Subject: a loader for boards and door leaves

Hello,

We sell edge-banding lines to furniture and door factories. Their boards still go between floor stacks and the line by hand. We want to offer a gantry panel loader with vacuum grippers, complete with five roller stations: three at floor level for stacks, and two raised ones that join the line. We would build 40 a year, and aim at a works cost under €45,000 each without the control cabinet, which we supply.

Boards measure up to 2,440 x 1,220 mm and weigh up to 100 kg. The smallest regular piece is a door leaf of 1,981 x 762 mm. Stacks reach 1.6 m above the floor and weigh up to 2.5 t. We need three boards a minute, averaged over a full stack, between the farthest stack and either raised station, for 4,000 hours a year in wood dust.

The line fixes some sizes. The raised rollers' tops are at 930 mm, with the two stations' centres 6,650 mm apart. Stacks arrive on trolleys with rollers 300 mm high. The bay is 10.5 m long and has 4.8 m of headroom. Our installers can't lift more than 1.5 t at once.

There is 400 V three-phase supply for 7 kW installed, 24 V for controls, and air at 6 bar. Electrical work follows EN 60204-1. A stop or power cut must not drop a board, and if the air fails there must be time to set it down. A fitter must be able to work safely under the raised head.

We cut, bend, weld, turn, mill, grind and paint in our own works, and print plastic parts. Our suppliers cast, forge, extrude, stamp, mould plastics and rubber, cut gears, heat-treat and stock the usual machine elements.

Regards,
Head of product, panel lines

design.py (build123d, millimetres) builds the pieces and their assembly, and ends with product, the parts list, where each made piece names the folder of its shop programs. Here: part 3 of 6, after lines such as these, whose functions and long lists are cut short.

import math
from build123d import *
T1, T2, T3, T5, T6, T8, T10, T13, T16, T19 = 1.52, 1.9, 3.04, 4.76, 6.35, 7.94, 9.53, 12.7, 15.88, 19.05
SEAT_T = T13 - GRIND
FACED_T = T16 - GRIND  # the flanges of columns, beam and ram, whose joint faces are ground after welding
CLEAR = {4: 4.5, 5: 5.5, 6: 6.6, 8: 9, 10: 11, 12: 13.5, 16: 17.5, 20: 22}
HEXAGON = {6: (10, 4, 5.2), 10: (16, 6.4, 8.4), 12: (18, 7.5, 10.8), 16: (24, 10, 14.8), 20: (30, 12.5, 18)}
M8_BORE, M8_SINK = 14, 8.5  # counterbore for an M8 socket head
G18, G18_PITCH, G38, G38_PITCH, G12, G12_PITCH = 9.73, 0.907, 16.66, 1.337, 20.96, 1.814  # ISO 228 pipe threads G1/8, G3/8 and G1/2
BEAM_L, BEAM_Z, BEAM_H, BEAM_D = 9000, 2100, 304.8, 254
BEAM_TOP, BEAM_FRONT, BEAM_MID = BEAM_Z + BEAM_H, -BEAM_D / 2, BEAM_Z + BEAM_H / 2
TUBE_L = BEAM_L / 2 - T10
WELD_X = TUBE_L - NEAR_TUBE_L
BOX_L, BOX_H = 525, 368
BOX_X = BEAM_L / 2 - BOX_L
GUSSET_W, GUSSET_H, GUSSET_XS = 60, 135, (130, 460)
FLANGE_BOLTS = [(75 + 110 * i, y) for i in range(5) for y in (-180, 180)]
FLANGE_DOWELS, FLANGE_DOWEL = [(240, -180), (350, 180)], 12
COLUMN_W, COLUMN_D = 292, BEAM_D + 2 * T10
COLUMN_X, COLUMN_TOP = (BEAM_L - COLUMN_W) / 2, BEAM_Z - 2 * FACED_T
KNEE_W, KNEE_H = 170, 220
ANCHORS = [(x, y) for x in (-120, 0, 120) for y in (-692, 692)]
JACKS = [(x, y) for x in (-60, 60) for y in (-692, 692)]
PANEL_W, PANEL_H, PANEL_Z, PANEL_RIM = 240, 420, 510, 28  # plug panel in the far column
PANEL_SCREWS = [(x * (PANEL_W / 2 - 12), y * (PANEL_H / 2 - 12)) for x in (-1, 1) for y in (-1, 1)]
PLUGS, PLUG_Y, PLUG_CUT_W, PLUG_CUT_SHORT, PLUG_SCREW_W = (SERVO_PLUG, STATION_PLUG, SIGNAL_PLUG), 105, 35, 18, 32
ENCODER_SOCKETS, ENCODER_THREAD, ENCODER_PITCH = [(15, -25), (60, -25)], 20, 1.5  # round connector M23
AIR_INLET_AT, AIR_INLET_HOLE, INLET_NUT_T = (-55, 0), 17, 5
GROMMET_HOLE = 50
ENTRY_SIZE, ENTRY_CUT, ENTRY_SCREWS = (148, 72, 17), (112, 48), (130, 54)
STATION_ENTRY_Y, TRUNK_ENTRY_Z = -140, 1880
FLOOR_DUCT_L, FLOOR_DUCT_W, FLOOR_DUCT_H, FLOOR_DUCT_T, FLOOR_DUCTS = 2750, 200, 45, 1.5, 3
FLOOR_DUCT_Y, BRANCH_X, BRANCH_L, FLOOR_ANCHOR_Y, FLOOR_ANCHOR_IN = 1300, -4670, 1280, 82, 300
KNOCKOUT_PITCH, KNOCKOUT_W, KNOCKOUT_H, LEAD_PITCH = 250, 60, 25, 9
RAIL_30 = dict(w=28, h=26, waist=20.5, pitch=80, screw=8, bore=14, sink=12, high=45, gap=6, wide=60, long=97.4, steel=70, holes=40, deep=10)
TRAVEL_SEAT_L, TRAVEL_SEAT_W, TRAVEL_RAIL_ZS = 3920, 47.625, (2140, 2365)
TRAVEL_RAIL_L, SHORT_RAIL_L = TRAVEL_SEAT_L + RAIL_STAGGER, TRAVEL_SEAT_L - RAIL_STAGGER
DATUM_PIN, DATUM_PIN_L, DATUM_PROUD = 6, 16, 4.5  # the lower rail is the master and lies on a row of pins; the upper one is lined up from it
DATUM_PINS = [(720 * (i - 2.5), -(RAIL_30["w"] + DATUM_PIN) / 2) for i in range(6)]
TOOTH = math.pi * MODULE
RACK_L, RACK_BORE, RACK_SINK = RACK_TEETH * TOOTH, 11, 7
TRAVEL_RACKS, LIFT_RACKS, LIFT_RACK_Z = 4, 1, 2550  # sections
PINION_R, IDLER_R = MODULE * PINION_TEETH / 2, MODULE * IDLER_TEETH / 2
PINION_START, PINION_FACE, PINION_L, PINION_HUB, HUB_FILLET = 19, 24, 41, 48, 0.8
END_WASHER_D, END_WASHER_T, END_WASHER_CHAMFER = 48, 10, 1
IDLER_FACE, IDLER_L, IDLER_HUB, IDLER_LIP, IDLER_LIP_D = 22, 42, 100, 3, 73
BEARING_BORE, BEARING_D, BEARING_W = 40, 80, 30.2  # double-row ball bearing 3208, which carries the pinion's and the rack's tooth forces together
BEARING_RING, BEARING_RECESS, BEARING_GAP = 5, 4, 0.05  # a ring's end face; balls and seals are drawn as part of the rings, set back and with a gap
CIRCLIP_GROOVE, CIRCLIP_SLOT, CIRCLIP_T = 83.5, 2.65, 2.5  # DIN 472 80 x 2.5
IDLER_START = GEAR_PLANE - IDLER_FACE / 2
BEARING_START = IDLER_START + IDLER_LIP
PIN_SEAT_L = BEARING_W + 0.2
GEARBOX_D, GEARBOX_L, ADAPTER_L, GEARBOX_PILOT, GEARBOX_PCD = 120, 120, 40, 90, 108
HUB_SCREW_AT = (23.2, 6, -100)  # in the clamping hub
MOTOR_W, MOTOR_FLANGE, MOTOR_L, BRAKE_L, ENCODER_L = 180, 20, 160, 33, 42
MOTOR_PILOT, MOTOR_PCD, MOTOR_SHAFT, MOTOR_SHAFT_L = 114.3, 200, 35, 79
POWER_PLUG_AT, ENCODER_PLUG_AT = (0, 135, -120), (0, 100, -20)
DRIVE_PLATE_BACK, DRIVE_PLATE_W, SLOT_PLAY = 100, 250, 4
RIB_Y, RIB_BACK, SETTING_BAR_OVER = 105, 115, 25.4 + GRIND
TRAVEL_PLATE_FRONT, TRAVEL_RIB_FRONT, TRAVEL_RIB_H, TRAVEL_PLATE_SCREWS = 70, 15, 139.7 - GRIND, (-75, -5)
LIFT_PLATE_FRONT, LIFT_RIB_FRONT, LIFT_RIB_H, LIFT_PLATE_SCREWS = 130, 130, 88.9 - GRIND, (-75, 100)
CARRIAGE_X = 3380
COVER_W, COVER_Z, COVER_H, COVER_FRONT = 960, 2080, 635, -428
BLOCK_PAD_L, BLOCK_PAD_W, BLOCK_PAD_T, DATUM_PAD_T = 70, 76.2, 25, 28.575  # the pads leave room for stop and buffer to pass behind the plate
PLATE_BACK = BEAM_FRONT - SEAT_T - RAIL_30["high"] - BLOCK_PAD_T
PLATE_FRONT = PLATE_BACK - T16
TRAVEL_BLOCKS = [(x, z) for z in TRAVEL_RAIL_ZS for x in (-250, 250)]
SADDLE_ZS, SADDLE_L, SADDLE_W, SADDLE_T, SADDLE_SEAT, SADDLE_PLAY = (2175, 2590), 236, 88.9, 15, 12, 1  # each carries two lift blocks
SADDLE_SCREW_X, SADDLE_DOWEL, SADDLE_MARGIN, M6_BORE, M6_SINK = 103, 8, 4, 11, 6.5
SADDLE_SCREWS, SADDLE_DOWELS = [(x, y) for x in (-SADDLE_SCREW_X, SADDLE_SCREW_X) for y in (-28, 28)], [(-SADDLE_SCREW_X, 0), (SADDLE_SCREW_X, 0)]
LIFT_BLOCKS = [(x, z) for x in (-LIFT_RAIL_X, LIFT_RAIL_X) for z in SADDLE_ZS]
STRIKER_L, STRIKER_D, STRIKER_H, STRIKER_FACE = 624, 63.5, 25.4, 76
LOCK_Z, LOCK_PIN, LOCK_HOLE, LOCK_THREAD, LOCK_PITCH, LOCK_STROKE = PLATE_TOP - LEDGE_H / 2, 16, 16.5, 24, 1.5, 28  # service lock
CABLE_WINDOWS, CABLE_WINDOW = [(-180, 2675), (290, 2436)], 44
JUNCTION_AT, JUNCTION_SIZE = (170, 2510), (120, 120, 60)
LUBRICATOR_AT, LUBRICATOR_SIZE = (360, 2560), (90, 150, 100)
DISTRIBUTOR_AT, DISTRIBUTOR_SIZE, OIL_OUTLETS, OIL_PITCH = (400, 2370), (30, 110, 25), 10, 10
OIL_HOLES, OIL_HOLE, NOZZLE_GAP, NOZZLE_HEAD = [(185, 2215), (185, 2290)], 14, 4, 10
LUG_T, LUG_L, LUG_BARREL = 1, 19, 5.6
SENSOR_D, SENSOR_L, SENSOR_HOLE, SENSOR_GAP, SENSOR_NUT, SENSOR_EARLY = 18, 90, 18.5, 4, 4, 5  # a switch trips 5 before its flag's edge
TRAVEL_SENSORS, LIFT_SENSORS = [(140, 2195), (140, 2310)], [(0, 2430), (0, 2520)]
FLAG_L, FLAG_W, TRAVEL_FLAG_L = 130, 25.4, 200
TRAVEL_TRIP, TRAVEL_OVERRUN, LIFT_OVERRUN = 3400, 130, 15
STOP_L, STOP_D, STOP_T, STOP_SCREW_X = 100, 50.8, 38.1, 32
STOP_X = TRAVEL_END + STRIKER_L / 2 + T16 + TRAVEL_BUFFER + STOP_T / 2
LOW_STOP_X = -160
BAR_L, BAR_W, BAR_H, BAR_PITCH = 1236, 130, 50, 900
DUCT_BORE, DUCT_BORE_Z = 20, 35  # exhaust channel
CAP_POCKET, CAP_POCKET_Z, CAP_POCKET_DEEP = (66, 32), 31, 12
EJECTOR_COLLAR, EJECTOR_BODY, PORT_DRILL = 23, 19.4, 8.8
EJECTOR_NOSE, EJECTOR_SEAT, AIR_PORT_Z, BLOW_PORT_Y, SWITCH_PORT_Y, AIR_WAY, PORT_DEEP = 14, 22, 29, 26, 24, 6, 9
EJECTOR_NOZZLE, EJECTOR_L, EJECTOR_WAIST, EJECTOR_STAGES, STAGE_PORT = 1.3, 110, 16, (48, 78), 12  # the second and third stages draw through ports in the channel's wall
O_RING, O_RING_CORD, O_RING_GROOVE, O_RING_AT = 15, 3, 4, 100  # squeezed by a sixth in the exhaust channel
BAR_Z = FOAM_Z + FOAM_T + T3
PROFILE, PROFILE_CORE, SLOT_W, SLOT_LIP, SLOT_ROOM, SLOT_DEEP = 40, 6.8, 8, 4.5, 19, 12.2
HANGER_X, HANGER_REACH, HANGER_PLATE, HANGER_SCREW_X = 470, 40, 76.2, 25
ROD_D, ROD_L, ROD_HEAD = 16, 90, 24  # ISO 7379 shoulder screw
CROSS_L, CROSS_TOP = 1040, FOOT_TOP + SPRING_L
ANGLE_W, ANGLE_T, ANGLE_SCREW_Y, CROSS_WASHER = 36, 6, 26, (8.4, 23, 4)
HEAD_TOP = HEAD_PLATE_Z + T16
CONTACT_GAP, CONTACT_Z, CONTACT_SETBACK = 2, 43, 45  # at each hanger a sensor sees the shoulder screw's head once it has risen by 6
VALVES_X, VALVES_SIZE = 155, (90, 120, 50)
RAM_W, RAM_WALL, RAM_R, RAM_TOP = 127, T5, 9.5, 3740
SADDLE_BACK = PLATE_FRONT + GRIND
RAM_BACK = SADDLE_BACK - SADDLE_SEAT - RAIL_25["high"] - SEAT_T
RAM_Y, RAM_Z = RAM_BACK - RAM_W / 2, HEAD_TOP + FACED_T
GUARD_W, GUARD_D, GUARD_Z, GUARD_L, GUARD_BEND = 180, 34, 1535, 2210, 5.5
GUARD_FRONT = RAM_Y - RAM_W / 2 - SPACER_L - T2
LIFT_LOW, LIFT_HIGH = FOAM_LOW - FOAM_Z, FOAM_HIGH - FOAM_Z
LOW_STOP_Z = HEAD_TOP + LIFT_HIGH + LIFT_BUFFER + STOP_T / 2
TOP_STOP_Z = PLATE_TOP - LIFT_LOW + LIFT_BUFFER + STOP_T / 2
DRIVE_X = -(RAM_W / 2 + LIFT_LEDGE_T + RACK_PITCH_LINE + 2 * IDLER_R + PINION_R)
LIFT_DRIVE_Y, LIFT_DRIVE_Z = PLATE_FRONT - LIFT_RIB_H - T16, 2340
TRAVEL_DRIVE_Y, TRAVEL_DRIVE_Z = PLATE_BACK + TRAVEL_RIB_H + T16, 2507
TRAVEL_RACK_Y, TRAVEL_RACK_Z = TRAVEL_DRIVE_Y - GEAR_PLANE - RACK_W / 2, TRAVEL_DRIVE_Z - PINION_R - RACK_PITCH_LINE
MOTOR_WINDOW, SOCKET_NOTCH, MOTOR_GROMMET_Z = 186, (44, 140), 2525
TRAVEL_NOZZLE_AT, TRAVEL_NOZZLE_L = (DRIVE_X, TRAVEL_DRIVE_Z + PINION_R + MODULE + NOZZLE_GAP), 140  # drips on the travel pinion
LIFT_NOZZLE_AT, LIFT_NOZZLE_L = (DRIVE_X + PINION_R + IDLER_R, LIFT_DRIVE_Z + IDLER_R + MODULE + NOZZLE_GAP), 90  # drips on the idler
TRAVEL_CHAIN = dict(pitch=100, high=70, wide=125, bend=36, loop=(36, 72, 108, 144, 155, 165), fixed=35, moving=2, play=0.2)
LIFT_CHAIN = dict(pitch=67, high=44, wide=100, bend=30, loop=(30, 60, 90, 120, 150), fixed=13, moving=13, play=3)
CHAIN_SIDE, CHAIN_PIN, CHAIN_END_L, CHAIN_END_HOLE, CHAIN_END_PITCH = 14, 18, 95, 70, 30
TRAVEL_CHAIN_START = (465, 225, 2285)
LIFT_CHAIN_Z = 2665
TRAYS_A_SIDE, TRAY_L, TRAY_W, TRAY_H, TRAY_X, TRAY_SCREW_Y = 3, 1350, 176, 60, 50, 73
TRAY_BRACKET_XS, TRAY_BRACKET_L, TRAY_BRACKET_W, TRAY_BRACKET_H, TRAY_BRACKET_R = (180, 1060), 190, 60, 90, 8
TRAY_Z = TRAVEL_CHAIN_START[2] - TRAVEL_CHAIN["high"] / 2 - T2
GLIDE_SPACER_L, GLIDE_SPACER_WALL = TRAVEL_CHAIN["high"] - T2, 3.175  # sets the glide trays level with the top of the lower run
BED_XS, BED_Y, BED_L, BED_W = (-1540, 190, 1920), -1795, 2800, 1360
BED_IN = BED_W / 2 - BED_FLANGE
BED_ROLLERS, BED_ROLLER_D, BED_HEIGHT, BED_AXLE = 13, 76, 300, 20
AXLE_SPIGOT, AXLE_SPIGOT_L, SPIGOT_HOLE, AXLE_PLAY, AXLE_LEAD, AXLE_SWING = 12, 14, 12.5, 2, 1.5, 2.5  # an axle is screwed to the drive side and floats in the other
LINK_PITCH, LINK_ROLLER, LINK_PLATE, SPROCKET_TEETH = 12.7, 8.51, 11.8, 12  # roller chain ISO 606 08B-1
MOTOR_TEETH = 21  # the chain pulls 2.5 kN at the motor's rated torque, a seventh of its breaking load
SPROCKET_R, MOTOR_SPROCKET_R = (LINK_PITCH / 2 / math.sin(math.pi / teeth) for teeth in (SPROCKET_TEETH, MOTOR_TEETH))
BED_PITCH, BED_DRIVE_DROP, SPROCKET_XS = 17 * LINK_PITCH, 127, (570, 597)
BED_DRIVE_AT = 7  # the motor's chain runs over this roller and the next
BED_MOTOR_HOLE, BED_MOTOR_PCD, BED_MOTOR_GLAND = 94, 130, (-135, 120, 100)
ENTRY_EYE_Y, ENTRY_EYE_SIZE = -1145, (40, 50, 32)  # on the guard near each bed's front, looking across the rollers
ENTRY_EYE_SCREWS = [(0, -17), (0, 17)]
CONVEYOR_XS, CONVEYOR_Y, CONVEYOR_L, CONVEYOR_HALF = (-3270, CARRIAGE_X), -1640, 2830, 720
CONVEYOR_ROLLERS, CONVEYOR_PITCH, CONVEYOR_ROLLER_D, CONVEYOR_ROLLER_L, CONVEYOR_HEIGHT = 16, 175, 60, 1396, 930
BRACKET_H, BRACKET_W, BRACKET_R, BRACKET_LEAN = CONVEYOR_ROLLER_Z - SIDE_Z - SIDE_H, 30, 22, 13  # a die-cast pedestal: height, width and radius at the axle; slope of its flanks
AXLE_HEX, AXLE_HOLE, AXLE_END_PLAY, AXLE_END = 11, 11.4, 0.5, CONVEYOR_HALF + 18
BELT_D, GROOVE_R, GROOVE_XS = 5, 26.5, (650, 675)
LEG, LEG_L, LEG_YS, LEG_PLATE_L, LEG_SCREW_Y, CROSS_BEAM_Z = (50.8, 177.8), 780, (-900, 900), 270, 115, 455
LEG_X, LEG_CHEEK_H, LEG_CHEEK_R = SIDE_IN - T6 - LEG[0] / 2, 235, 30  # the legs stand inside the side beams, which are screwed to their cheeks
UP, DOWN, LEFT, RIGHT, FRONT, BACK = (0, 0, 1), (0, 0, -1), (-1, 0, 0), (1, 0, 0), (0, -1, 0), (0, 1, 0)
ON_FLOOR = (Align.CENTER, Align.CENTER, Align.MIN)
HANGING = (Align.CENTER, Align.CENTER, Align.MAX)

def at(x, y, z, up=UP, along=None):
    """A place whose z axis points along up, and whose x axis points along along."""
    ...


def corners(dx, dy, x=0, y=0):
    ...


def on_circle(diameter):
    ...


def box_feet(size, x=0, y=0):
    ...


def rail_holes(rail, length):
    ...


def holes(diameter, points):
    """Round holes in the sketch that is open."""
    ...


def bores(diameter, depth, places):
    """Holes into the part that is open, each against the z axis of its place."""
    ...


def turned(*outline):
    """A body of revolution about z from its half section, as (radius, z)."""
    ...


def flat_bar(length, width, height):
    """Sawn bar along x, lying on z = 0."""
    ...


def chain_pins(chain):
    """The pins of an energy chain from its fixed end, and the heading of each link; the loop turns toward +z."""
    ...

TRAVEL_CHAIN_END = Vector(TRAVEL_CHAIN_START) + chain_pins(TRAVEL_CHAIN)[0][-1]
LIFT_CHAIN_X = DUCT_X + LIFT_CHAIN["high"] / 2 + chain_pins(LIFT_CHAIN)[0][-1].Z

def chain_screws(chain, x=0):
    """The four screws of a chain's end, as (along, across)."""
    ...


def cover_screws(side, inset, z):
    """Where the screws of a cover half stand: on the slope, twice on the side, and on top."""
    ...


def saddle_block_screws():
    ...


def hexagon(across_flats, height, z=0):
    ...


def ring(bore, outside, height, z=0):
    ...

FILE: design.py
def make_gearbox_sun():
    """The sun shaft, with the slit hub that clamps the motor's shaft."""
    floor = MOTOR_SHAFT_L - GEARBOX_L + 0.5
    x, y, z = HUB_SCREW_AT
    with BuildPart() as sun:
        add(turned((0, -21), (11, -21), (11, -38.5), (29, -38.5), (29, z - 12), (MOTOR_SHAFT / 2, z - 12), (MOTOR_SHAFT / 2, floor), (0, floor)))
        with Locations((0, 0, z)):
            Box(30, 2, 24, align=(Align.MIN, Align.CENTER, Align.CENTER), mode=Mode.SUBTRACT)
        with Locations((0, 0, z + 13)):
            Box(30, 60, 2, align=(Align.MIN, Align.CENTER, Align.CENTER), mode=Mode.SUBTRACT)
        bores(10.5, 20, [at(x, y + 20, z, BACK)])
        bores(CLEAR[6], y, [at(x, y, z, BACK)])
        bores(6, 25, [at(x, 0, z, BACK)])
    return sun.part


def motor_section():
    with BuildSketch() as section:
        Rectangle(MOTOR_W, MOTOR_W)
        with Locations(*corners(MOTOR_W, MOTOR_W)):  # the corners are scooped for the flange screws
            RectangleRounded(68, 68, 14, mode=Mode.SUBTRACT)
    return section.sketch


def make_motor():
    """Flange and stator, the flange's face on z = 0, with the power socket toward +y."""
    with BuildPart() as motor:
        with BuildSketch():
            RectangleRounded(MOTOR_W, MOTOR_W, 12)
            holes(CLEAR[12], on_circle(MOTOR_PCD))
        extrude(amount=-MOTOR_FLANGE)
        extrude(motor_section(), amount=MOTOR_L, dir=DOWN)
        Cylinder(MOTOR_PILOT / 2, 4, align=ON_FLOOR)
        with Locations(at(*POWER_PLUG_AT, BACK)):
            Cylinder(18, 50, align=HANGING)
        add(turned((0, 4), (MOTOR_SHAFT / 2 + 0.1, 4), (MOTOR_SHAFT / 2 + 0.1, -25), (51, -25), (51, 15 - MOTOR_L), (15.1, 15 - MOTOR_L), (15.1, -MOTOR_L), (0, -MOTOR_L)),
            mode=Mode.SUBTRACT)
    return motor.part


def make_rotor(brake):
    tail = -MOTOR_L - brake - 20
    return turned((0, MOTOR_SHAFT_L), (MOTOR_SHAFT / 2 - 1, MOTOR_SHAFT_L), (MOTOR_SHAFT / 2, MOTOR_SHAFT_L - 1), (MOTOR_SHAFT / 2, -25.1), (50, -25.1),
                  (50, 15.1 - MOTOR_L), (15, 15.1 - MOTOR_L), (15, tail), (0, tail))


def make_brake():
    with BuildPart() as brake:
        extrude(motor_section(), amount=BRAKE_L, dir=DOWN)
        bores(30.2, BRAKE_L, [(0, 0, 0)])
    return brake.part


def make_encoder():
    with BuildPart() as encoder:
        add(turned((15.1, 0), (75, 0), (72, -24), (50, -32), (46, -ENCODER_L), (0, -ENCODER_L), (0, -22), (15.1, -22)))
        with Locations(at(*ENCODER_PLUG_AT, BACK)):
            Cylinder(11, 45, align=HANGING)
    return encoder.part


def bearing_ring(seat, shoulder, race, recess):
    """A ring of the idler's bearing, from the radii of its seat, shoulder and race."""
    return turned((seat, 0), (shoulder, 0), (shoulder, recess), (race, recess), (race, BEARING_W - recess), (shoulder, BEARING_W - recess), (shoulder, BEARING_W), (seat, BEARING_W))


def make_bearing_inner():
    return bearing_ring(BEARING_BORE / 2, BEARING_BORE / 2 + BEARING_RING, (BEARING_BORE + BEARING_D) / 4, BEARING_RECESS)


def make_bearing_outer():
    return bearing_ring(BEARING_D / 2, BEARING_D / 2 - BEARING_RING, (BEARING_BORE + BEARING_D) / 4 + BEARING_GAP, BEARING_RECESS - BEARING_GAP)


def make_circlip():
    with BuildPart() as clip:
        add(ring(IDLER_LIP_D, CIRCLIP_GROOVE, CIRCLIP_T))
        Box(CIRCLIP_GROOVE, 12, CIRCLIP_T, align=(Align.MIN, Align.CENTER, Align.MIN), mode=Mode.SUBTRACT)
    return clip.part


def chain_cheeks(chain, x, toward, inner):
    """The two plates at one end of a link, round about the pin at x: inner ones carry the pins, outer ones the eyes."""
    half, out = CHAIN_SIDE / 2, chain["wide"] / 2
    with BuildPart() as cheeks:
        with BuildSketch(Plane.XZ.offset(out - CHAIN_SIDE if inner else out - half + 0.2)):
            with Locations((x, 0)):
                Circle(chain["high"] / 2)
                Rectangle(chain["high"] / 2 + 4, chain["high"], align=(Align.MIN if toward > 0 else Align.MAX, Align.CENTER))
                if not inner:
                    Circle(CHAIN_PIN / 2 + 0.1, mode=Mode.SUBTRACT)
        extrude(amount=half if inner else half - 0.2)
        if inner:
            with Locations(at(x, -out, 0, FRONT)):
                Cylinder(CHAIN_PIN / 2, half, align=HANGING)
        mirror(about=Plane.XZ)
    return cheeks.part


def chain_frame(chain, start, end):
    """Side walls from start to end, with a crossbar above and below."""
    with BuildPart() as frame:
        with Locations(*[((start + end) / 2, side * (chain["wide"] - CHAIN_SIDE) / 2, 0) for side in (-1, 1)]):
            Box(end - start, CHAIN_SIDE, chain["high"])
        with Locations(*[((start + end) / 2, 0, side * (chain["high"] / 2 - 2.5)) for side in (-1, 1)]):
            Box(min(end - start, 22), chain["wide"], 5)
            Box(22, chain["wide"] - 2 * CHAIN_SIDE - 1, 5)
    return frame.part


def make_chain_link(chain):
    with BuildPart() as link:
        add(chain_frame(chain, chain["high"] / 2 + 2, chain["pitch"] - chain["high"] / 2 - 2))
        add(chain_cheeks(chain, 0, 1, inner=False))
        add(chain_cheeks(chain, chain["pitch"], -1, inner=True))
    return link.part


def make_chain_end(chain, toward):
    """The fixed end (toward -1) has pins, the moving end eyes."""
    with BuildPart() as end:
        add(chain_frame(chain, *sorted((toward * (chain["high"] / 2 + 3), toward * CHAIN_END_L))))
        add(chain_cheeks(chain, 0, toward, inner=toward < 0))
        bores(CLEAR[6], chain["high"], [(x, y, chain["high"] / 2) for x, y in chain_screws(chain, toward * CHAIN_END_HOLE)])
    return end.part


def make_sensor():
    """M18 x 1 barrel; its sensing face lies on z = 0."""
    return turned((0, 0), (SENSOR_D / 2, 0), (SENSOR_D / 2, SENSOR_L - 12), (6, SENSOR_L - 12), (6, SENSOR_L), (0, SENSOR_L))


def make_entry_eye():
    """Lies on z = 0, with its window toward -x and its plug toward +x."""
    width, length, height = ENTRY_EYE_SIZE
    with BuildPart() as eye:
        with BuildSketch():
            RectangleRounded(width, length, 3)
            holes(CLEAR[5], ENTRY_EYE_SCREWS)
        extrude(amount=height)
        bores(16, 1, [at(-width / 2, 0, height / 2, LEFT)])
        with Locations(at(width / 2, 0, height / 2, RIGHT)):
            Cylinder(6, 12, align=ON_FLOOR)
    return eye.part


def make_terminal_box(size, sides):
    """A lidded box with four tapped feet on z = 0, and three glands on each of those sides along y."""
    width, height, depth = size
    with BuildPart() as box:
        with BuildSketch():
            RectangleRounded(width, height, 6)
        extrude(amount=depth)
        with BuildSketch(Plane.XY.offset(depth - 15)):  # the lid's seam
            Rectangle(width + 2, height + 2)
            RectangleRounded(width - 2, height - 2, 5, mode=Mode.SUBTRACT)
        extrude(amount=1, mode=Mode.SUBTRACT)
        with Locations((0, 0, 14)):
            Box(width - 8, height - 8, depth - 18, align=ON_FLOOR, mode=Mode.SUBTRACT)
        with Locations(*[at(x, side * height / 2, depth / 2, (0, side, 0)) for x in (-40, 0, 40) for side in sides]):
            Cylinder(11, 14, align=ON_FLOOR)
        bores(5, 12, [at(x, y, 0, DOWN) for x, y in box_feet(size)])
    return box.part


def make_lubricator():
    width, height, depth = LUBRICATOR_SIZE
    with BuildPart() as pump:
        Box(width, height, 16, align=ON_FLOOR)
        with Locations((0, -height / 2, 0)):
            Box(width, 60, depth, align=(Align.CENTER, Align.MIN, Align.MIN))
        with Locations(at(0, 60 - height / 2, depth - 42, BACK)):  # the reservoir
            Cylinder(40, height - 60, align=ON_FLOOR)
        bores(5, 12, [at(x, y, 0, DOWN) for x, y in box_feet(LUBRICATOR_SIZE)])
    return pump.part


OIL_YS = [OIL_PITCH * (i - (OIL_OUTLETS - 1) / 2) for i in range(OIL_OUTLETS)]

def make_distributor():
    """A block with a metering valve for each line, toward -x."""
    width, _, height = DISTRIBUTOR_SIZE
    with BuildPart() as block:
        Box(*DISTRIBUTOR_SIZE, align=ON_FLOOR)
        with Locations(*[at(-width / 2, y, height - 7, LEFT) for y in OIL_YS]):
            Cylinder(4, 12, align=ON_FLOOR)
        bores(5, 12, [at(x, y, 0, DOWN) for x, y in box_feet(DISTRIBUTOR_SIZE)])
    return block.part


def make_oil_nozzle(length):
    with BuildPart() as nozzle:
        add(turned((0, -length), (2, -length), (2, -15), (3, -15), (3, 0), (0, 0)))
        add(hexagon(10, NOZZLE_HEAD))
        bores(2, length + NOZZLE_HEAD, [(0, 0, NOZZLE_HEAD)])
    return nozzle.part


def make_angle_bracket():
    """Its legs lie along +y under an arm and along -z on a cross rail."""
    with BuildPart() as bracket:
        with BuildSketch(Plane.YZ):
            Polygon((0, 0), (PROFILE, 0), (PROFILE, -ANGLE_T), (ANGLE_T, -PROFILE), (0, -PROFILE), align=None)
        extrude(amount=ANGLE_W / 2, both=True)
        with Locations((0, ANGLE_T, -ANGLE_T)):
            Box(ANGLE_W - 8, PROFILE, PROFILE, align=(Align.CENTER, Align.MIN, Align.MAX), mode=Mode.SUBTRACT)
        bores(CLEAR[8], ANGLE_T, [at(0, ANGLE_SCREW_Y, 0), at(0, 0, -PROFILE / 2, FRONT)])
    return bracket.part


VALVE_YS = [18 * (i - 2.5) for i in range(6)]


def make_valve_island():
    width, length, height = VALVES_SIZE
    with BuildPart() as island:
        Box(width, length, height / 2, align=ON_FLOOR)
        with Locations(*[(0, y, height / 2) for y in VALVE_YS]):
            Box(width - 10, 16, height / 2, align=ON_FLOOR)
        with Locations(*[at(width / 2, y, 10, RIGHT) for y in VALVE_YS]):
            Cylinder(7, 8, align=ON_FLOOR)
        bores(5, 12, [at(x, y, 0, DOWN) for x, y in box_feet(VALVES_SIZE)])
    return island.part


def make_panel_socket(plug):
    """Bulkhead housing with a pin insert: the leads that come live from the cabinet have the shrouded sockets."""
    length = plug["screws"]
    with BuildPart() as socket:
        with BuildSketch():
            RectangleRounded(43, length + 10, 4)
            holes(CLEAR[4], corners(PLUG_SCREW_W, length))
        extrude(amount=4)
        with BuildSketch(Plane.XY.offset(4)):
            RectangleRounded(43, length - 12, 4)
            RectangleRounded(37, length - 18, 2, mode=Mode.SUBTRACT)
        extrude(amount=24)
        with Locations((0, 0, -16)):  # the insert
            Box(PLUG_CUT_W - 1, length - PLUG_CUT_SHORT - 4, 26, align=ON_FLOOR)
        with Locations((0, 0, 10)):
            with GridLocations(26 / plug["across"], (length - 34) / plug["along"], plug["across"], plug["along"]):
                Cylinder(plug["pin"] / 2, 12, align=ON_FLOOR)
    return socket.part


def make_encoder_socket():
    with BuildPart() as socket:
        add(turned((0, -12), (ENCODER_THREAD / 2, -12), (ENCODER_THREAD / 2, 0), (11.5, 0), (11.5, 24), (9.5, 24), (9.5, 10), (0, 10)))
        add(hexagon(26, 4))
        with Locations((0, 0, 10)):
            with PolarLocations(6, 12):
                Cylinder(0.5, 8, align=ON_FLOOR)
        with Locations((9.5, 0, 10)):  # the key
            Box(2, 2.5, 14, align=ON_FLOOR)
    return socket.part


def make_cable_entry(leads):
    # the two halves of the frame and its slit rubber inserts are drawn as one
    with BuildPart() as frame:
        with BuildSketch():
            RectangleRounded(*ENTRY_SIZE[:2], 5)
            holes(CLEAR[5], corners(*ENTRY_SCREWS))
            for x, y, d in leads:
                holes(d + 0.4, [(x, y)])
        extrude(amount=ENTRY_SIZE[2])
    return frame.part


def knockouts(length):
    return rail_holes({"pitch": KNOCKOUT_PITCH}, length)


def floor_anchors(length):
    return [(side * (length / 2 - FLOOR_ANCHOR_IN), FLOOR_ANCHOR_Y) for side in (-1, 1)]


def make_floor_duct(length, openings, opening_w):
    """A trough along x, with openings for the leads in its wall toward -y."""
    with BuildPart() as duct:
        add(flat_bar(length, FLOOR_DUCT_W, FLOOR_DUCT_H))
        with Locations((0, 0, FLOOR_DUCT_T)):
            Box(length, FLOOR_DUCT_W - 2 * FLOOR_DUCT_T, FLOOR_DUCT_H, align=ON_FLOOR, mode=Mode.SUBTRACT)
        with Locations(*[(x, -FLOOR_DUCT_W / 2, FLOOR_DUCT_T) for x in openings]):
            Box(opening_w, 4 * FLOOR_DUCT_T, KNOCKOUT_H, align=ON_FLOOR, mode=Mode.SUBTRACT)
        bores(CLEAR[10], FLOOR_DUCT_T, [(x, y, FLOOR_DUCT_T) for x, y in floor_anchors(length)])
    return duct.part


def make_floor_lid(length):
    """A tread plate that lies on the duct's walls, with two ribs between them."""
    with BuildPart() as lid:
        add(flat_bar(length, FLOOR_DUCT_W, 3))
        with Locations(*[(0, side * (FLOOR_DUCT_W / 2 - FLOOR_DUCT_T - 2), 0) for side in (-1, 1)]):
            Box(length, 3, 10, align=HANGING)
    return lid.part


def make_air_inlet():
    """Filter regulator with pressure switch, on a bulkhead thread G3/8."""
    with BuildPart() as inlet:
        Cylinder(G38 / 2, 20, align=HANGING)
        Box(50, 50, 60, align=ON_FLOOR)
        with Locations(at(0, -25, 36, FRONT)):  # the bowl
            Cylinder(20, 70, align=ON_FLOOR)
        with Locations(at(0, 25, 42, BACK)):  # the knob
            Cylinder(15, 22, align=ON_FLOOR)
        bores(10, 80, [(0, 0, 60)])
    return inlet.part


def make_grommet(sheet, hole=GROMMET_HOLE):
    r, wall = hole / 2, 4
    return turned((r - wall, -3), (r + 3, -3), (r + 3, 0), (r, 0), (r, sheet), (r + 3, sheet), (r + 3, sheet + 3), (r - wall, sheet + 3))


def make_earth_lug():
    """The ring lies on z = 0; the wire leaves along +x."""
    with BuildPart() as lug:
        with BuildSketch():
            Circle(6)
            Rectangle(13, 4.8, align=(Align.MIN, Align.CENTER))
            holes(6.4, [(0, 0)])
        extrude(amount=LUG_T)
        with Locations(at(LUG_L, 0, LUG_BARREL / 2, RIGHT)):
            add(ring(LUG_BARREL - 2 * LUG_T, LUG_BARREL, 6.8, -6.8))
    return lug.part


def make_shoulder_screw():
    with BuildPart() as screw:
        add(turned((0, -18), (6, -18), (6, 0), (ROD_D / 2 - 0.02, 0), (ROD_D / 2 - 0.02, ROD_L), (ROD_HEAD / 2, ROD_L), (ROD_HEAD / 2, ROD_L + 11), (0, ROD_L + 11)))
        add(hexagon(8, 6, ROD_L + 5), mode=Mode.SUBTRACT)
    return screw.part


def make_ejector():
    """Nozzle on z = 0, and a window with a non-return flap for each of three stages. The collar seals on the gasket, and an O-ring behind the last stage in the exhaust channel."""
    # the flaps and the nose's O-ring aren't drawn
    waist, land, nozzle = EJECTOR_WAIST / 2, EJECTOR_BODY / 2, EJECTOR_NOZZLE / 2
    with BuildPart() as ejector:
        add(turned((nozzle, 0), (EJECTOR_NOSE / 2, 0), (EJECTOR_NOSE / 2, EJECTOR_SEAT - 2), (EJECTOR_COLLAR / 2, EJECTOR_SEAT - 2),
                   (EJECTOR_COLLAR / 2, EJECTOR_SEAT), (land, EJECTOR_SEAT), (land, 34), (waist, 34), (waist, O_RING_AT - 5),
                   (land, O_RING_AT - 5), (land, O_RING_AT + 5), (waist, EJECTOR_L), (6, EJECTOR_L), (3, 12), (nozzle, 12)))
        add(ring(O_RING, DUCT_BORE, O_RING_GROOVE, O_RING_AT - O_RING_GROOVE / 2), mode=Mode.SUBTRACT)
        with Locations(*[at(0, 0, z, RIGHT) for z in (EJECTOR_SEAT - CAP_POCKET_DEEP / 2, *EJECTOR_STAGES)]):
            Cylinder(3.5, DUCT_BORE, mode=Mode.SUBTRACT)
    return ejector.part


def make_o_ring():
    with BuildPart() as seal:
        Torus((O_RING + O_RING_CORD) / 2, O_RING_CORD / 2)
    return seal.part


def make_push_in_fitting():
    with BuildPart() as fitting:
        add(turned((0, -6), (G18 / 2, -6), (G18 / 2, 0), (6.9, 0), (6.9, 19), (5.5, 19), (5.5, 21), (7, 21), (7, 22), (0, 22)))
        add(hexagon(14, 6))
        bores(8, 18, [(0, 0, 22)])
        bores(6, 28, [(0, 0, 22)])
    return fitting.part


def make_vacuum_switch():
    with BuildPart() as switch:
        Cylinder(G18 / 2, 6, align=HANGING)
        add(hexagon(14, 8))
        with Locations((0, 0, 8)):
            Cylinder(14, 30, align=ON_FLOOR)
    return switch.part


def make_silencer():
    with BuildPart() as silencer:
        add(turned((0, -10), (G12 / 2, -10), (G12 / 2, 0), (11, 0), (10, 26), (0, 26)))
        add(hexagon(24, 6))
        bores(15, 32, [at(0, 0, -10, DOWN)])
    return silencer.part


def make_levelling_foot():
    with BuildPart() as foot:
        add(turned((0, 0), (40, 0), (40, 5), (14, 11), (8, 11), (8, 98), (0, 98)))
        add(hexagon(HEXAGON[16][0], 8, 10))
    return foot.part


def sprocket_sketch(radius=SPROCKET_R, teeth=SPROCKET_TEETH):
    """One gap lies toward -y."""
    with BuildSketch() as sprocket:
        Circle(radius + 2)
        with PolarLocations(radius, teeth, -90):
            Circle(LINK_ROLLER / 2 + 0.1, mode=Mode.SUBTRACT)
        with PolarLocations(radius + 3, teeth, -90):
            Circle(5.6, mode=Mode.SUBTRACT)
    return sprocket.sketch


def make_bed_roller():
    """Shell, bearing cups and twin sprocket, along z."""
    start, end, r, bore = 8 - BED_IN, SPROCKET_XS[0] - 23, BED_ROLLER_D / 2, BED_AXLE / 2 + 0.1
    with BuildPart() as roller:
        add(turned((bore, start), (r - 3, start), (r, start + 3), (r, end - 3), (r - 3, end), (17, end), (17, -start), (bore, -start),
                   (bore, end - 20), (r - 2, end - 20), (r - 2, start + 20), (bore, start + 20)))
        for z in SPROCKET_XS:
            extrude(Pos(0, 0, z) * sprocket_sketch(), amount=3.6, both=True)
        bores(2 * bore, 100, [(0, 0, BED_IN)])
    return roller.part


def make_bed_axle():
    r, spigot, shoulder = BED_AXLE / 2, AXLE_SPIGOT / 2, AXLE_PLAY - BED_IN
    tip = shoulder - AXLE_SPIGOT_L
    with BuildPart() as axle:
        add(turned((0, tip), (spigot - AXLE_LEAD, tip), (spigot, tip + AXLE_LEAD), (spigot, shoulder), (r, shoulder), (r, BED_IN - AXLE_LEAD), (r - AXLE_LEAD, BED_IN), (0, BED_IN)))
        bores(10, 25, [(0, 0, BED_IN)])
    return axle.part


def make_chain_loop(centres):
    """Roller chain round two sprockets, one on the z axis and one toward +x."""
    # the side plates of the links are drawn as two bands
    step = 2 * math.pi / SPROCKET_TEETH
    arc = [(SPROCKET_R * math.sin(step * k), SPROCKET_R * math.cos(step * k)) for k in range(SPROCKET_TEETH // 2 + 1)]
    run = [(LINK_PITCH * k, side * SPROCKET_R) for k in range(1, round(centres / LINK_PITCH)) for side in (-1, 1)]
    with BuildPart() as chain:
        with BuildSketch(Plane.XY.offset(3.9), Plane.XY.offset(-7.3)):
            with Locations((centres / 2, 0)):
                SlotCenterToCenter(centres, 2 * SPROCKET_R + LINK_PLATE)
                SlotCenterToCenter(centres, 2 * SPROCKET_R - LINK_PLATE, mode=Mode.SUBTRACT)
        extrude(amount=3.4)
        with Locations(*run, *[(-x, y) for x, y in arc], *[(centres + x, y) for x, y in arc]):
            Cylinder(LINK_ROLLER / 2, 7.8)
    return chain.part


def make_drive_chain():
    """Roller chain over two rollers' sprockets, at -x and +x, and under the motor's."""
    # the side plates of the links are drawn as two bands
    roller, motor = Vector(BED_PITCH / 2, 0), Vector(0, -BED_DRIVE_DROP)
    ray = lambda degrees: Vector(1, 0).rotate(Axis.Z, degrees)
    lean = math.degrees(math.atan2(-BED_DRIVE_DROP, -BED_PITCH / 2) + math.acos((SPROCKET_R - MOTOR_SPROCKET_R) / (motor - roller).length))  # where the slanted run leaves the sprockets
    upper = [roller + ray(90 - 360 / SPROCKET_TEETH * k) * SPROCKET_R for k in range(round((90 - lean) * SPROCKET_TEETH / 360) + 1)]
    lower = [motor + ray(360 / MOTOR_TEETH * k - 90) * MOTOR_SPROCKET_R for k in range(round((90 + lean) * MOTOR_TEETH / 360) + 1)]
    links = round((lower[-1] - upper[-1]).length / LINK_PITCH)
    run = [upper[-1] + (lower[-1] - upper[-1]) * (k / links) for k in range(1, links)]
    top = [upper[0] - Vector(LINK_PITCH * k, 0) for k in range(1, math.ceil(BED_PITCH / 2 / LINK_PITCH))]
    with BuildPart() as chain:
        with BuildSketch() as band:
            for out, mode in ((LINK_PLATE / 2, Mode.ADD), (-LINK_PLATE / 2, Mode.SUBTRACT)):
                small, large = SPROCKET_R + out, MOTOR_SPROCKET_R + out
                with BuildLine():
                    Line((0, small), roller + ray(90) * small)
                    ThreePointArc(*[roller + ray(a) * small for a in (90, 0, lean)])
                    Line(roller + ray(lean) * small, motor + ray(lean) * large)
                    ThreePointArc(*[motor + ray(a) * large for a in (lean, -60, -90)])
                    mirror(about=Plane.YZ)
                make_face(mode=mode)
        for z in (3.9, -7.3):
            extrude(Pos(0, 0, z) * band.sketch, amount=3.4, dir=UP)
        with Locations(lower[0], *[(side * p.X, p.Y) for p in top + upper + run + lower[1:] for side in (-1, 1)]):
            Cylinder(LINK_ROLLER / 2, 7.8)
    return chain.part


def make_bed_motor():
    """Worm gearbox with its flange on z = 0 and its output toward -z; the motor lies toward -x."""
    with BuildPart() as motor:
        with BuildSketch():
            with Locations((0, 15)):
                RectangleRounded(120, 150, 15)
        extrude(amount=120)
        with Locations(at(-60, 40, 72, LEFT)):
            Cylinder(45, 20, align=ON_FLOOR)
        with Locations(at(-80, 40, 72, LEFT)):
            Cylinder(70, 230, align=ON_FLOOR)
        with Locations(BED_MOTOR_GLAND):  # the terminal box
            Box(80, 40, 70, align=(Align.MAX, Align.CENTER, Align.CENTER))
        bores(25.2, 80, [at(0, 0, 0, DOWN)])
        bores(8, 16, [at(x, y, 0, DOWN) for x, y in on_circle(BED_MOTOR_PCD)])
    return motor.part


def make_bed_motor_shaft():
    reach = BED_IN + T5 + T8 - SPROCKET_XS[BED_DRIVE_AT % 2]
    with BuildPart() as shaft:
        add(turned((0, 79.9), (12.5, 79.9), (12.5, 20 - reach), (17, 20 - reach), (17, -reach), (0, -reach)))
        extrude(Pos(0, 0, -reach) * sprocket_sketch(MOTOR_SPROCKET_R, MOTOR_TEETH), amount=3.6, both=True)
    return shaft.part


def make_conveyor_roller():
    """Shell with two belt grooves and its bearing cups, along z."""
    end, r = CONVEYOR_ROLLER_L / 2, CONVEYOR_ROLLER_D / 2
    with BuildPart() as roller:
        add(turned((7.1, -end), (r - 2, -end), (r, 2 - end), (r, end - 2), (r - 2, end), (7.1, end),
                   (7.1, end - 70), (r - 1.5, end - 70), (r - 1.5, 20 - end), (7.1, 20 - end)))
        with BuildSketch(Plane.XZ):
            with Locations(*[(GROOVE_R + 4, z) for z in GROOVE_XS]):
                SlotCenterToCenter(8, BELT_D + 0.02)
        revolve(axis=Axis.Z, mode=Mode.SUBTRACT)
    return roller.part


def make_conveyor_axle(motor=False):
    shoulder = CONVEYOR_HALF - BRACKET_W / 2 - AXLE_END_PLAY
    with BuildPart() as axle:
        Cylinder(7, 2 * shoulder)
        add(hexagon(AXLE_HEX, 2 * AXLE_END, -AXLE_END))
        if motor:  # stator and gearing inside the shell
            with Locations((0, 0, 200)):
                Cylinder(27, 320, align=ON_FLOOR)
    return axle.part


def make_round_belt():
    with BuildPart() as belt:
        with BuildLine() as run:
            Line((0, GROOVE_R), (CONVEYOR_PITCH, GROOVE_R))
            ThreePointArc((CONVEYOR_PITCH, GROOVE_R), (CONVEYOR_PITCH + GROOVE_R, 0), (CONVEYOR_PITCH, -GROOVE_R))
            Line((CONVEYOR_PITCH, -GROOVE_R), (0, -GROOVE_R))
            ThreePointArc((0, -GROOVE_R), (-GROOVE_R, 0), (0, GROOVE_R))
        with BuildSketch(Plane((0, GROOVE_R, 0), z_dir=RIGHT)):
            Circle(BELT_D / 2)
        sweep(path=run.wire())
    return belt.part


# ---------------------------------------------------------------- where each copy stands

def each(frames, *places):
    return [frame * place for frame in frames for place in places]


def under(screws, clamped):
    """The slot nut for each of these screws."""
    return each(screws, Pos(0, 0, -clamped - SLOT_LIP))


def link_places(chain):
    pins, headings = chain_pins(chain)
    return [Pos(pin) * Rot(0, -heading, 0) for pin, heading in zip(pins, headings + [180])]


FLIP = Rot(0, 0, 180)
ENDS = [Location(), FLIP]  # near, far
CARRIAGE, HEAD = Pos(CARRIAGE_X, 0, 0), Pos(CARRIAGE_X, RAM_Y, 0)
COLUMN_IN = COLUMN_X - COLUMN_W / 2
PANEL = FLIP * at(BEAM_L / 2, 0, PANEL_Z, RIGHT)
TRAVEL_DRIVE = CARRIAGE * at(DRIVE_X, TRAVEL_DRIVE_Y, TRAVEL_DRIVE_Z, FRONT, DOWN)
LIFT_DRIVE = CARRIAGE * at(DRIVE_X, LIFT_DRIVE_Y, LIFT_DRIVE_Z, BACK, RIGHT)
DRIVES = [TRAVEL_DRIVE, LIFT_DRIVE]
TRAVEL_MOTOR, LIFT_MOTOR = (drive * Pos(0, 0, -GEARBOX_L) * Rot(0, 0, turn) for drive, turn in zip(DRIVES, (90, 180)))
IDLER_TURN = math.degrees((LIFT_DRIVE_Z - LIFT_RACK_Z) % TOOTH / IDLER_R)  # a tooth stands in a gap of the rack
IDLER_AXIS = LIFT_DRIVE * Pos(PINION_R + IDLER_R, 0, 0)
SHAFTS = [TRAVEL_DRIVE * Rot(0, 0, -math.degrees((CARRIAGE_X + DRIVE_X) % TOOTH / PINION_R)), LIFT_DRIVE * Rot(0, 0, -IDLER_TURN * IDLER_R / PINION_R)]
COVER = CARRIAGE * at(0, COVER_FRONT, COVER_Z, FRONT)
GUARD = CARRIAGE * at(0, GUARD_FRONT, GUARD_Z, FRONT)
TRAVEL_LINKS = each([Pos(TRAVEL_CHAIN_START)], *link_places(TRAVEL_CHAIN))
LIFT_LINKS = each([HEAD * at(LIFT_CHAIN_X, 0, LIFT_CHAIN_Z, LEFT, UP)], *link_places(LIFT_CHAIN))
BAR_YS = (-BAR_PITCH, 0, BAR_PITCH)  # one bar under the ram, and one at each end of the arms
BARS = [HEAD * Pos(0, y, BAR_Z) for y in BAR_YS]
CROSSINGS = [HEAD * Pos(0, y, 0) * Rot(0, 0, 180 * (y > 0)) for y in BAR_YS]
HANGERS = each(CROSSINGS, Pos(-HANGER_X, 0, 0), Pos(HANGER_X, 0, 0))
CONTACTS = each(CROSSINGS, *[end * Pos(CONTACT_SETBACK - HANGER_X, 0, CROSS_TOP) for end in ENDS])
BEDS = [Pos(x, BED_Y + BED_L / 2, 0) for x in BED_XS]
CONVEYORS = [Pos(x, CONVEYOR_Y + CONVEYOR_L / 2, 0) for x in CONVEYOR_XS]
LEGS = each(CONVEYORS, *[Pos(x, y, 0) for y in LEG_YS for x in (-LEG_X, LEG_X)])

P = {}  # piece: the places of its copies

# Columns
P["Base plate"] = each(ENDS, Pos(COLUMN_X, 0, 0))
P["Anchor"] = each(P["Base plate"], *[Pos(x, y, 0) for x, y in ANCHORS])
P["Anchor washer"], P["Anchor nut"] = each(P["Anchor"], Pos(0, 0, T19)), each(P["Anchor"], Pos(0, 0, T19 + 3))
P["Jack screw"] = each(P["Base plate"], *[Pos(x, y, 35) for x, y in JACKS])
*P["Column side"], plug_side = each(ENDS, at(COLUMN_IN, 0, T19, RIGHT), at(BEAM_L / 2 - T8, 0, T19, RIGHT))
P["Plug side"] = [plug_side]
*P["Column face"], cable_face = each(P["Base plate"], Pos(0, COLUMN_D / 2, T19), FLIP * Pos(0, COLUMN_D / 2, T19))
P["Cable face"] = [cable_face]
P["Knee cheek"] = each(ENDS, *[at(COLUMN_IN, y, COLUMN_TOP, FRONT) for y in (T8 - COLUMN_D / 2, COLUMN_D / 2)])
P["Knee plate"] = each(ENDS, Plane((COLUMN_IN - KNEE_W, 0, COLUMN_TOP), x_dir=(KNEE_W, 0, -KNEE_H), z_dir=(KNEE_H, 0, KNEE_W)).location)
P["Column cap"] = each(ENDS, Pos(BOX_X, 0, COLUMN_TOP))
P["Plug panel"] = [PANEL]
P["Panel screw"] = [PANEL * Pos(x, y, T5) for x, y in PANEL_SCREWS]
P["Panel socket"], P["Station socket"], P["Signal socket"] = ([PANEL * Pos(plug["x"], PLUG_Y, T5)] for plug in PLUGS)
P["Socket screw"] = [PANEL * Pos(x, y, T5 + 4) for plug in PLUGS for x, y in corners(PLUG_SCREW_W, plug["screws"], plug["x"], PLUG_Y)]
P["Encoder socket"] = [PANEL * Pos(x, y, T5) for x, y in ENCODER_SOCKETS]
P["Air inlet"] = [PANEL * Pos(*AIR_INLET_AT, T5)]
P["Station entry"], P["Trunk entry"] = [PANEL * Pos(0, STATION_ENTRY_Y, T5)], [at(-COLUMN_X, COLUMN_D / 2, TRUNK_ENTRY_Z, BACK)]
P["Entry screw"] = each(P["Station entry"] + P["Trunk entry"], *[Pos(x, y, ENTRY_SIZE[2]) for x, y in corners(*ENTRY_SCREWS)])

# Beam
P["Near tube"], P["Far tube"] = ([Pos(WELD_X, 0, 0) * end * at(0, 0, BEAM_MID, RIGHT)] for end in ENDS)
P["Beam foot"] = each(ENDS, Pos(BOX_X, 0, COLUMN_TOP + FACED_T))
P["Box cheek"] = each(ENDS, *[at(BOX_X, y, BEAM_Z, FRONT) for y in (BEAM_FRONT, COLUMN_D / 2)])
P["Box end"] = each(ENDS, at(TUBE_L, 0, BEAM_Z, RIGHT))
P["Box filler"] = each(ENDS, at(BOX_X, 0, BEAM_TOP, RIGHT))
P["Box lid"] = each(ENDS, Pos(BOX_X, 0, BEAM_Z + BOX_H))
P["Gusset"] = each(ENDS, *[Pos(BOX_X + x, 0, BEAM_Z) * side * at(-T10 / 2, COLUMN_D / 2, 0, RIGHT) for x in GUSSET_XS for side in ENDS])
P["Flange washer"] = each(P["Beam foot"], *[Pos(x, y, FACED_T) for x, y in FLANGE_BOLTS])
P["Flange bolt"] = each(P["Flange washer"], Pos(0, 0, 3))
P["Flange dowel"] = each(P["Column cap"], *[Pos(x, y, 0.5) for x, y in FLANGE_DOWELS])
P["Travel rail seat"] = [at(side * TRAVEL_SEAT_L / 2, BEAM_FRONT, z, FRONT) for side in (-1, 1) for z in TRAVEL_RAIL_ZS]
P["Datum pin"] = each(P["Travel rail seat"][::2], *[Pos(x, y, SEAT_T + DATUM_PROUD - DATUM_PIN_L) for x, y in DATUM_PINS])
P["Travel rail"] = [at(side * (TRAVEL_SEAT_L - TRAVEL_RAIL_L / 2), BEAM_FRONT - SEAT_T, z, FRONT) for side, z in zip((1, -1), TRAVEL_RAIL_ZS)]
P["Short travel rail"] = [at(side * (TRAVEL_SEAT_L - SHORT_RAIL_L / 2), BEAM_FRONT - SEAT_T, z, FRONT) for side, z in zip((-1, 1), TRAVEL_RAIL_ZS)]
P["Travel rail screw"] = each(P["Travel rail seat"], *[Pos(x, 0, SEAT_T + RAIL_30["h"] - RAIL_30["sink"]) for x in rail_holes(RAIL_30, TRAVEL_SEAT_L)])
P["Travel rack seat"] = [at(side * TRAVEL_RACKS * RACK_L / 4, TRAVEL_RACK_Y - SEAT_T, BEAM_TOP, BACK, LEFT) for side in (-1, 1)]
P["Travel rack ledge"] = [Pos(side * TRAVEL_RACKS * RACK_L / 4, TRAVEL_RACK_Y + T13 / 2, TRAVEL_RACK_Z - SEAT_T) for side in (-1, 1)]
P["Travel rack"] = [at(0, TRAVEL_RACK_Y, TRAVEL_RACK_Z, BACK, LEFT)]

# Trays behind the beam: one row for the chain's lower run, one for the fixed cables, and above this a row for the upper run to glide in
CHAIN_TRAYS, CABLE_TRAYS = ([Pos(TRAY_X + (first + i) * TRAY_L, TRAVEL_CHAIN_START[1], TRAY_Z) for i in range(TRAYS_A_SIDE)] for first in (0, -TRAYS_A_SIDE))
GLIDE_TRAYS = each(CABLE_TRAYS, Pos(0, 0, T2 + GLIDE_SPACER_L))
TRAY_SCREWS = [Pos(x, side * TRAY_SCREW_Y, T2) for x in TRAY_BRACKET_XS for side in (-1, 1)]
P["Tray bracket"] = [at(tray.position.X + x, BEAM_D / 2, TRAY_Z, UP, BACK) for tray in CHAIN_TRAYS + CABLE_TRAYS for x in TRAY_BRACKET_XS]
P["Chain tray"] = CHAIN_TRAYS + CABLE_TRAYS + GLIDE_TRAYS
P["Tray screw"], P["Glide spacer"], P["Glide screw"] = (each(row, *TRAY_SCREWS) for row in (CHAIN_TRAYS, CABLE_TRAYS, GLIDE_TRAYS))

# End stops and switch flags: near end, far end, top of the ram, and the stop under the carriage
P["Stop pad"] = [at(STOP_X, BEAM_FRONT, BEAM_MID, FRONT, UP), at(-STOP_X, BEAM_FRONT, BEAM_MID, FRONT, DOWN), CARRIAGE * at(0, RAM_BACK, TOP_STOP_Z, BACK)]
P["Stop block"] = each(P["Stop pad"], Pos(0, 0, T16)) + [CARRIAGE * at(LOW_STOP_X, PLATE_FRONT, LOW_STOP_Z, FRONT, LEFT)]
P["Stop screw"] = each(P["Stop block"], Pos(-STOP_SCREW_X, 0, STOP_D), Pos(STOP_SCREW_X, 0, STOP_D))
P["Buffer"], P["Lift buffer"] = (each(P["Stop block"][i:i + 2], at(0, STOP_T / 2, STOP_D / 2, BACK)) for i in (0, 2))
P["Travel flag"] = [at(x + side * (TRAVEL_TRIP + SENSOR_EARLY + TRAVEL_FLAG_L / 2), BEAM_FRONT, z, FRONT) for (x, z), side in zip(TRAVEL_SENSORS, (1, -1))]
P["Switch flag"] = [CARRIAGE * at(x, RAM_BACK, z - end + side * (LIFT_OVERRUN - SENSOR_EARLY - FLAG_L / 2), BACK, UP)
                    for (x, z), end, side in zip(LIFT_SENSORS, (LIFT_LOW, LIFT_HIGH), (-1, 1))]

# Carriage
P["Travel block"] = [CARRIAGE * at(x, BEAM_FRONT - SEAT_T, z, FRONT) for x, z in TRAVEL_BLOCKS]
P["Travel block screw"] = each(P["Travel block"], *[Pos(x, y, RAIL_30["high"] + BLOCK_PAD_T + T16) for x, y in corners(RAIL_30["holes"], RAIL_30["holes"])])
P["Datum pad"], P["Block pad"] = ([CARRIAGE * at(x, PLATE_BACK, z, BACK, LEFT) for x, z in TRAVEL_BLOCKS[i:i + 2]] for i in (0, 2))
P["Carriage plate"] = [CARRIAGE * at(0, PLATE_BACK, COVER_Z, FRONT)]
P["Window grommet"] = [CARRIAGE * at(x, PLATE_BACK, z, FRONT) for x, z in CABLE_WINDOWS]
P["Striker"] = [CARRIAGE * at(0, PLATE_BACK, BEAM_MID, BACK)]
P["Striker plate"] = each(P["Striker"], *[end * at(STRIKER_L / 2, 0, 0, RIGHT) for end in ENDS])
P["Ledge"] = [CARRIAGE * at(0, PLATE_FRONT, LOCK_Z, FRONT)]
P["Lock sleeve"] = P["Lock pin"] = [CARRIAGE * at(0, PLATE_BACK, LOCK_Z, FRONT)]
P["Tow arm"] = [at(TRAVEL_CHAIN_END.X - CHAIN_END_HOLE, PLATE_BACK, TRAVEL_CHAIN_END.Z - TRAVEL_CHAIN["high"] / 2 - T13, UP, BACK)]
P["Chain lug"] = [CARRIAGE * at(LIFT_CHAIN_X + LIFT_CHAIN["high"] / 2 + T10, PLATE_FRONT, LIFT_CHAIN_Z - CHAIN_END_HOLE, LEFT, FRONT)]
P["Saddle"] = [CARRIAGE * at(0, SADDLE_BACK, z, FRONT) for z in SADDLE_ZS]
P["Saddle screw"] = each(P["Saddle"], *[Pos(x, y, SADDLE_T) for x, y in SADDLE_SCREWS])
P["Saddle dowel"] = each(P["Saddle"], *[Pos(x, y, -SADDLE_T) for x, y in SADDLE_DOWELS])
P["Lift block"] = [CARRIAGE * at(x, RAM_BACK + SEAT_T, z, BACK, UP) for x, z in LIFT_BLOCKS]

P["Lift block screw"] = each(P["Saddle"], *[at(x, y, M6_SINK, DOWN) for x, y in saddle_block_screws()])
P["Junction box"] = [CARRIAGE * at(JUNCTION_AT[0], PLATE_BACK, JUNCTION_AT[1], BACK, UP)]
P["Lubricator"] = [CARRIAGE * at(LUBRICATOR_AT[0], PLATE_BACK, LUBRICATOR_AT[1], BACK, LEFT)]
P["Box screw"] = [CARRIAGE * at(x, PLATE_FRONT, z, FRONT) for x, z in box_feet(JUNCTION_SIZE, *JUNCTION_AT) + box_feet(LUBRICATOR_SIZE, *LUBRICATOR_AT)]
P["Oil distributor"] = [CARRIAGE * at(DISTRIBUTOR_AT[0], PLATE_FRONT, DISTRIBUTOR_AT[1], FRONT)]
P["Box screw"] += [CARRIAGE * at(x, PLATE_BACK, z, BACK) for x, z in box_feet(DISTRIBUTOR_SIZE, *DISTRIBUTOR_AT)]
P["Travel oil nozzle"] = [CARRIAGE * at(TRAVEL_NOZZLE_AT[0], PLATE_FRONT, TRAVEL_NOZZLE_AT[1], FRONT)]
P["Lift oil nozzle"] = [CARRIAGE * at(LIFT_NOZZLE_AT[0], PLATE_BACK, LIFT_NOZZLE_AT[1], BACK)]
P["Limit switch"] = [CARRIAGE * at(x, BEAM_FRONT - FLAG_W - SENSOR_GAP, z, FRONT) for x, z in TRAVEL_SENSORS]
P["Limit switch"] += [CARRIAGE * at(x, RAM_BACK + T13 + SENSOR_GAP, z, BACK) for x, z in LIFT_SENSORS]
P["Switch nut"] = [CARRIAGE * at(x, PLATE_FRONT, z, FRONT) for x, z in TRAVEL_SENSORS] + [CARRIAGE * at(x, PLATE_BACK, z, BACK) for x, z in LIFT_SENSORS]
P["Left cover"], P["Right cover"] = [COVER], [COVER]
P["Cover screw"] = each([COVER], *[screw for side in (-1, 1) for screw in cover_screws(side, 0, T16 / 2 + COVER_FRONT - PLATE_BACK)])
P["Cover grommet"] = [COVER * Pos(DRIVE_X, MOTOR_GROMMET_Z - COVER_Z, -T1)]

# The two drives
for axis, drive, shaft, motor in zip(("Travel", "Lift"), DRIVES, SHAFTS, (TRAVEL_MOTOR, LIFT_MOTOR)):
    P[axis + " rib"] = [drive * Pos(0, y, T16) for y in (-RIB_Y, RIB_Y)]
    P[axis + " setting bar"] = [drive * at(-RIB_BACK - T19 / 2, 0, T16 - SETTING_BAR_OVER, UP, BACK)]
    P[axis + " gearbox plate"], P[axis + " gearbox"], P[axis + " gearbox sun"], P[axis + " gearbox output"] = [drive], [drive], [drive], [shaft]
    P[axis + " motor"], P[axis + " rotor"] = [motor], [motor]
P["Travel encoder"] = [TRAVEL_MOTOR * Pos(0, 0, -MOTOR_L)]
P["Lift brake"] = [LIFT_MOTOR * Pos(0, 0, -MOTOR_L)]
P["Lift encoder"] = [LIFT_MOTOR * Pos(0, 0, -MOTOR_L - BRAKE_L)]
P["Motor screw"] = each([TRAVEL_MOTOR, LIFT_MOTOR], *[at(x, y, -MOTOR_FLANGE, DOWN) for x, y in on_circle(MOTOR_PCD)])
P["Gearbox screw"] = each(DRIVES, *[Pos(x, y, T16 - M8_SINK) for x, y in on_circle(GEARBOX_PCD)])
P["Plate washer"] = [drive * at(x, y, 0, DOWN) for drive, xs in zip(DRIVES, (TRAVEL_PLATE_SCREWS, LIFT_PLATE_SCREWS)) for x in xs for y in (-RIB_Y, RIB_Y)]
P["Plate screw"] = each(P["Plate washer"], Pos(0, 0, 2.5))
P["Setting screw"] = each(DRIVES, at(-DRIVE_PLATE_BACK - 50, 0, T16 / 2, LEFT))
P["Setting nut"] = each(DRIVES, at(-RIB_BACK - T19, 0, T16 / 2, LEFT))
P["Hub screw"] = each(DRIVES, at(*HUB_SCREW_AT, BACK))
P["Key"] = SHAFTS
P["Pinion"] = each(SHAFTS, Pos(0, 0, PINION_START))
P["Idler pin"] = [IDLER_AXIS * Pos(0, 0, T16)]
P["Idler"] = [IDLER_AXIS * Rot(0, 0, IDLER_TURN) * Pos(0, 0, IDLER_START)]
P["Bearing inner ring"] = P["Bearing outer ring"] = [IDLER_AXIS * Pos(0, 0, BEARING_START)]
P["Circlip"] = [IDLER_AXIS * Pos(0, 0, BEARING_START + BEARING_W)]
P["End washer"] = each(P["Pinion"], Pos(0, 0, PINION_L)) + each([IDLER_AXIS], Pos(0, 0, BEARING_START + PIN_SEAT_L), at(0, 0, 0, DOWN))  # on each pinion, and at both ends of the idler's pin
*P["Pinion screw"], idler_screw, idler_nut = each(P["End washer"], Pos(0, 0, END_WASHER_T))
P["Idler screw"], P["Idler nut"] = [idler_screw], [idler_nut]

# Ram
P["Ram flange"], P["Ram tube"], P["Ram lid"] = [HEAD * Pos(0, 0, HEAD_TOP)], [HEAD * Pos(0, 0, RAM_Z)], [HEAD * Pos(0, 0, RAM_TOP)]
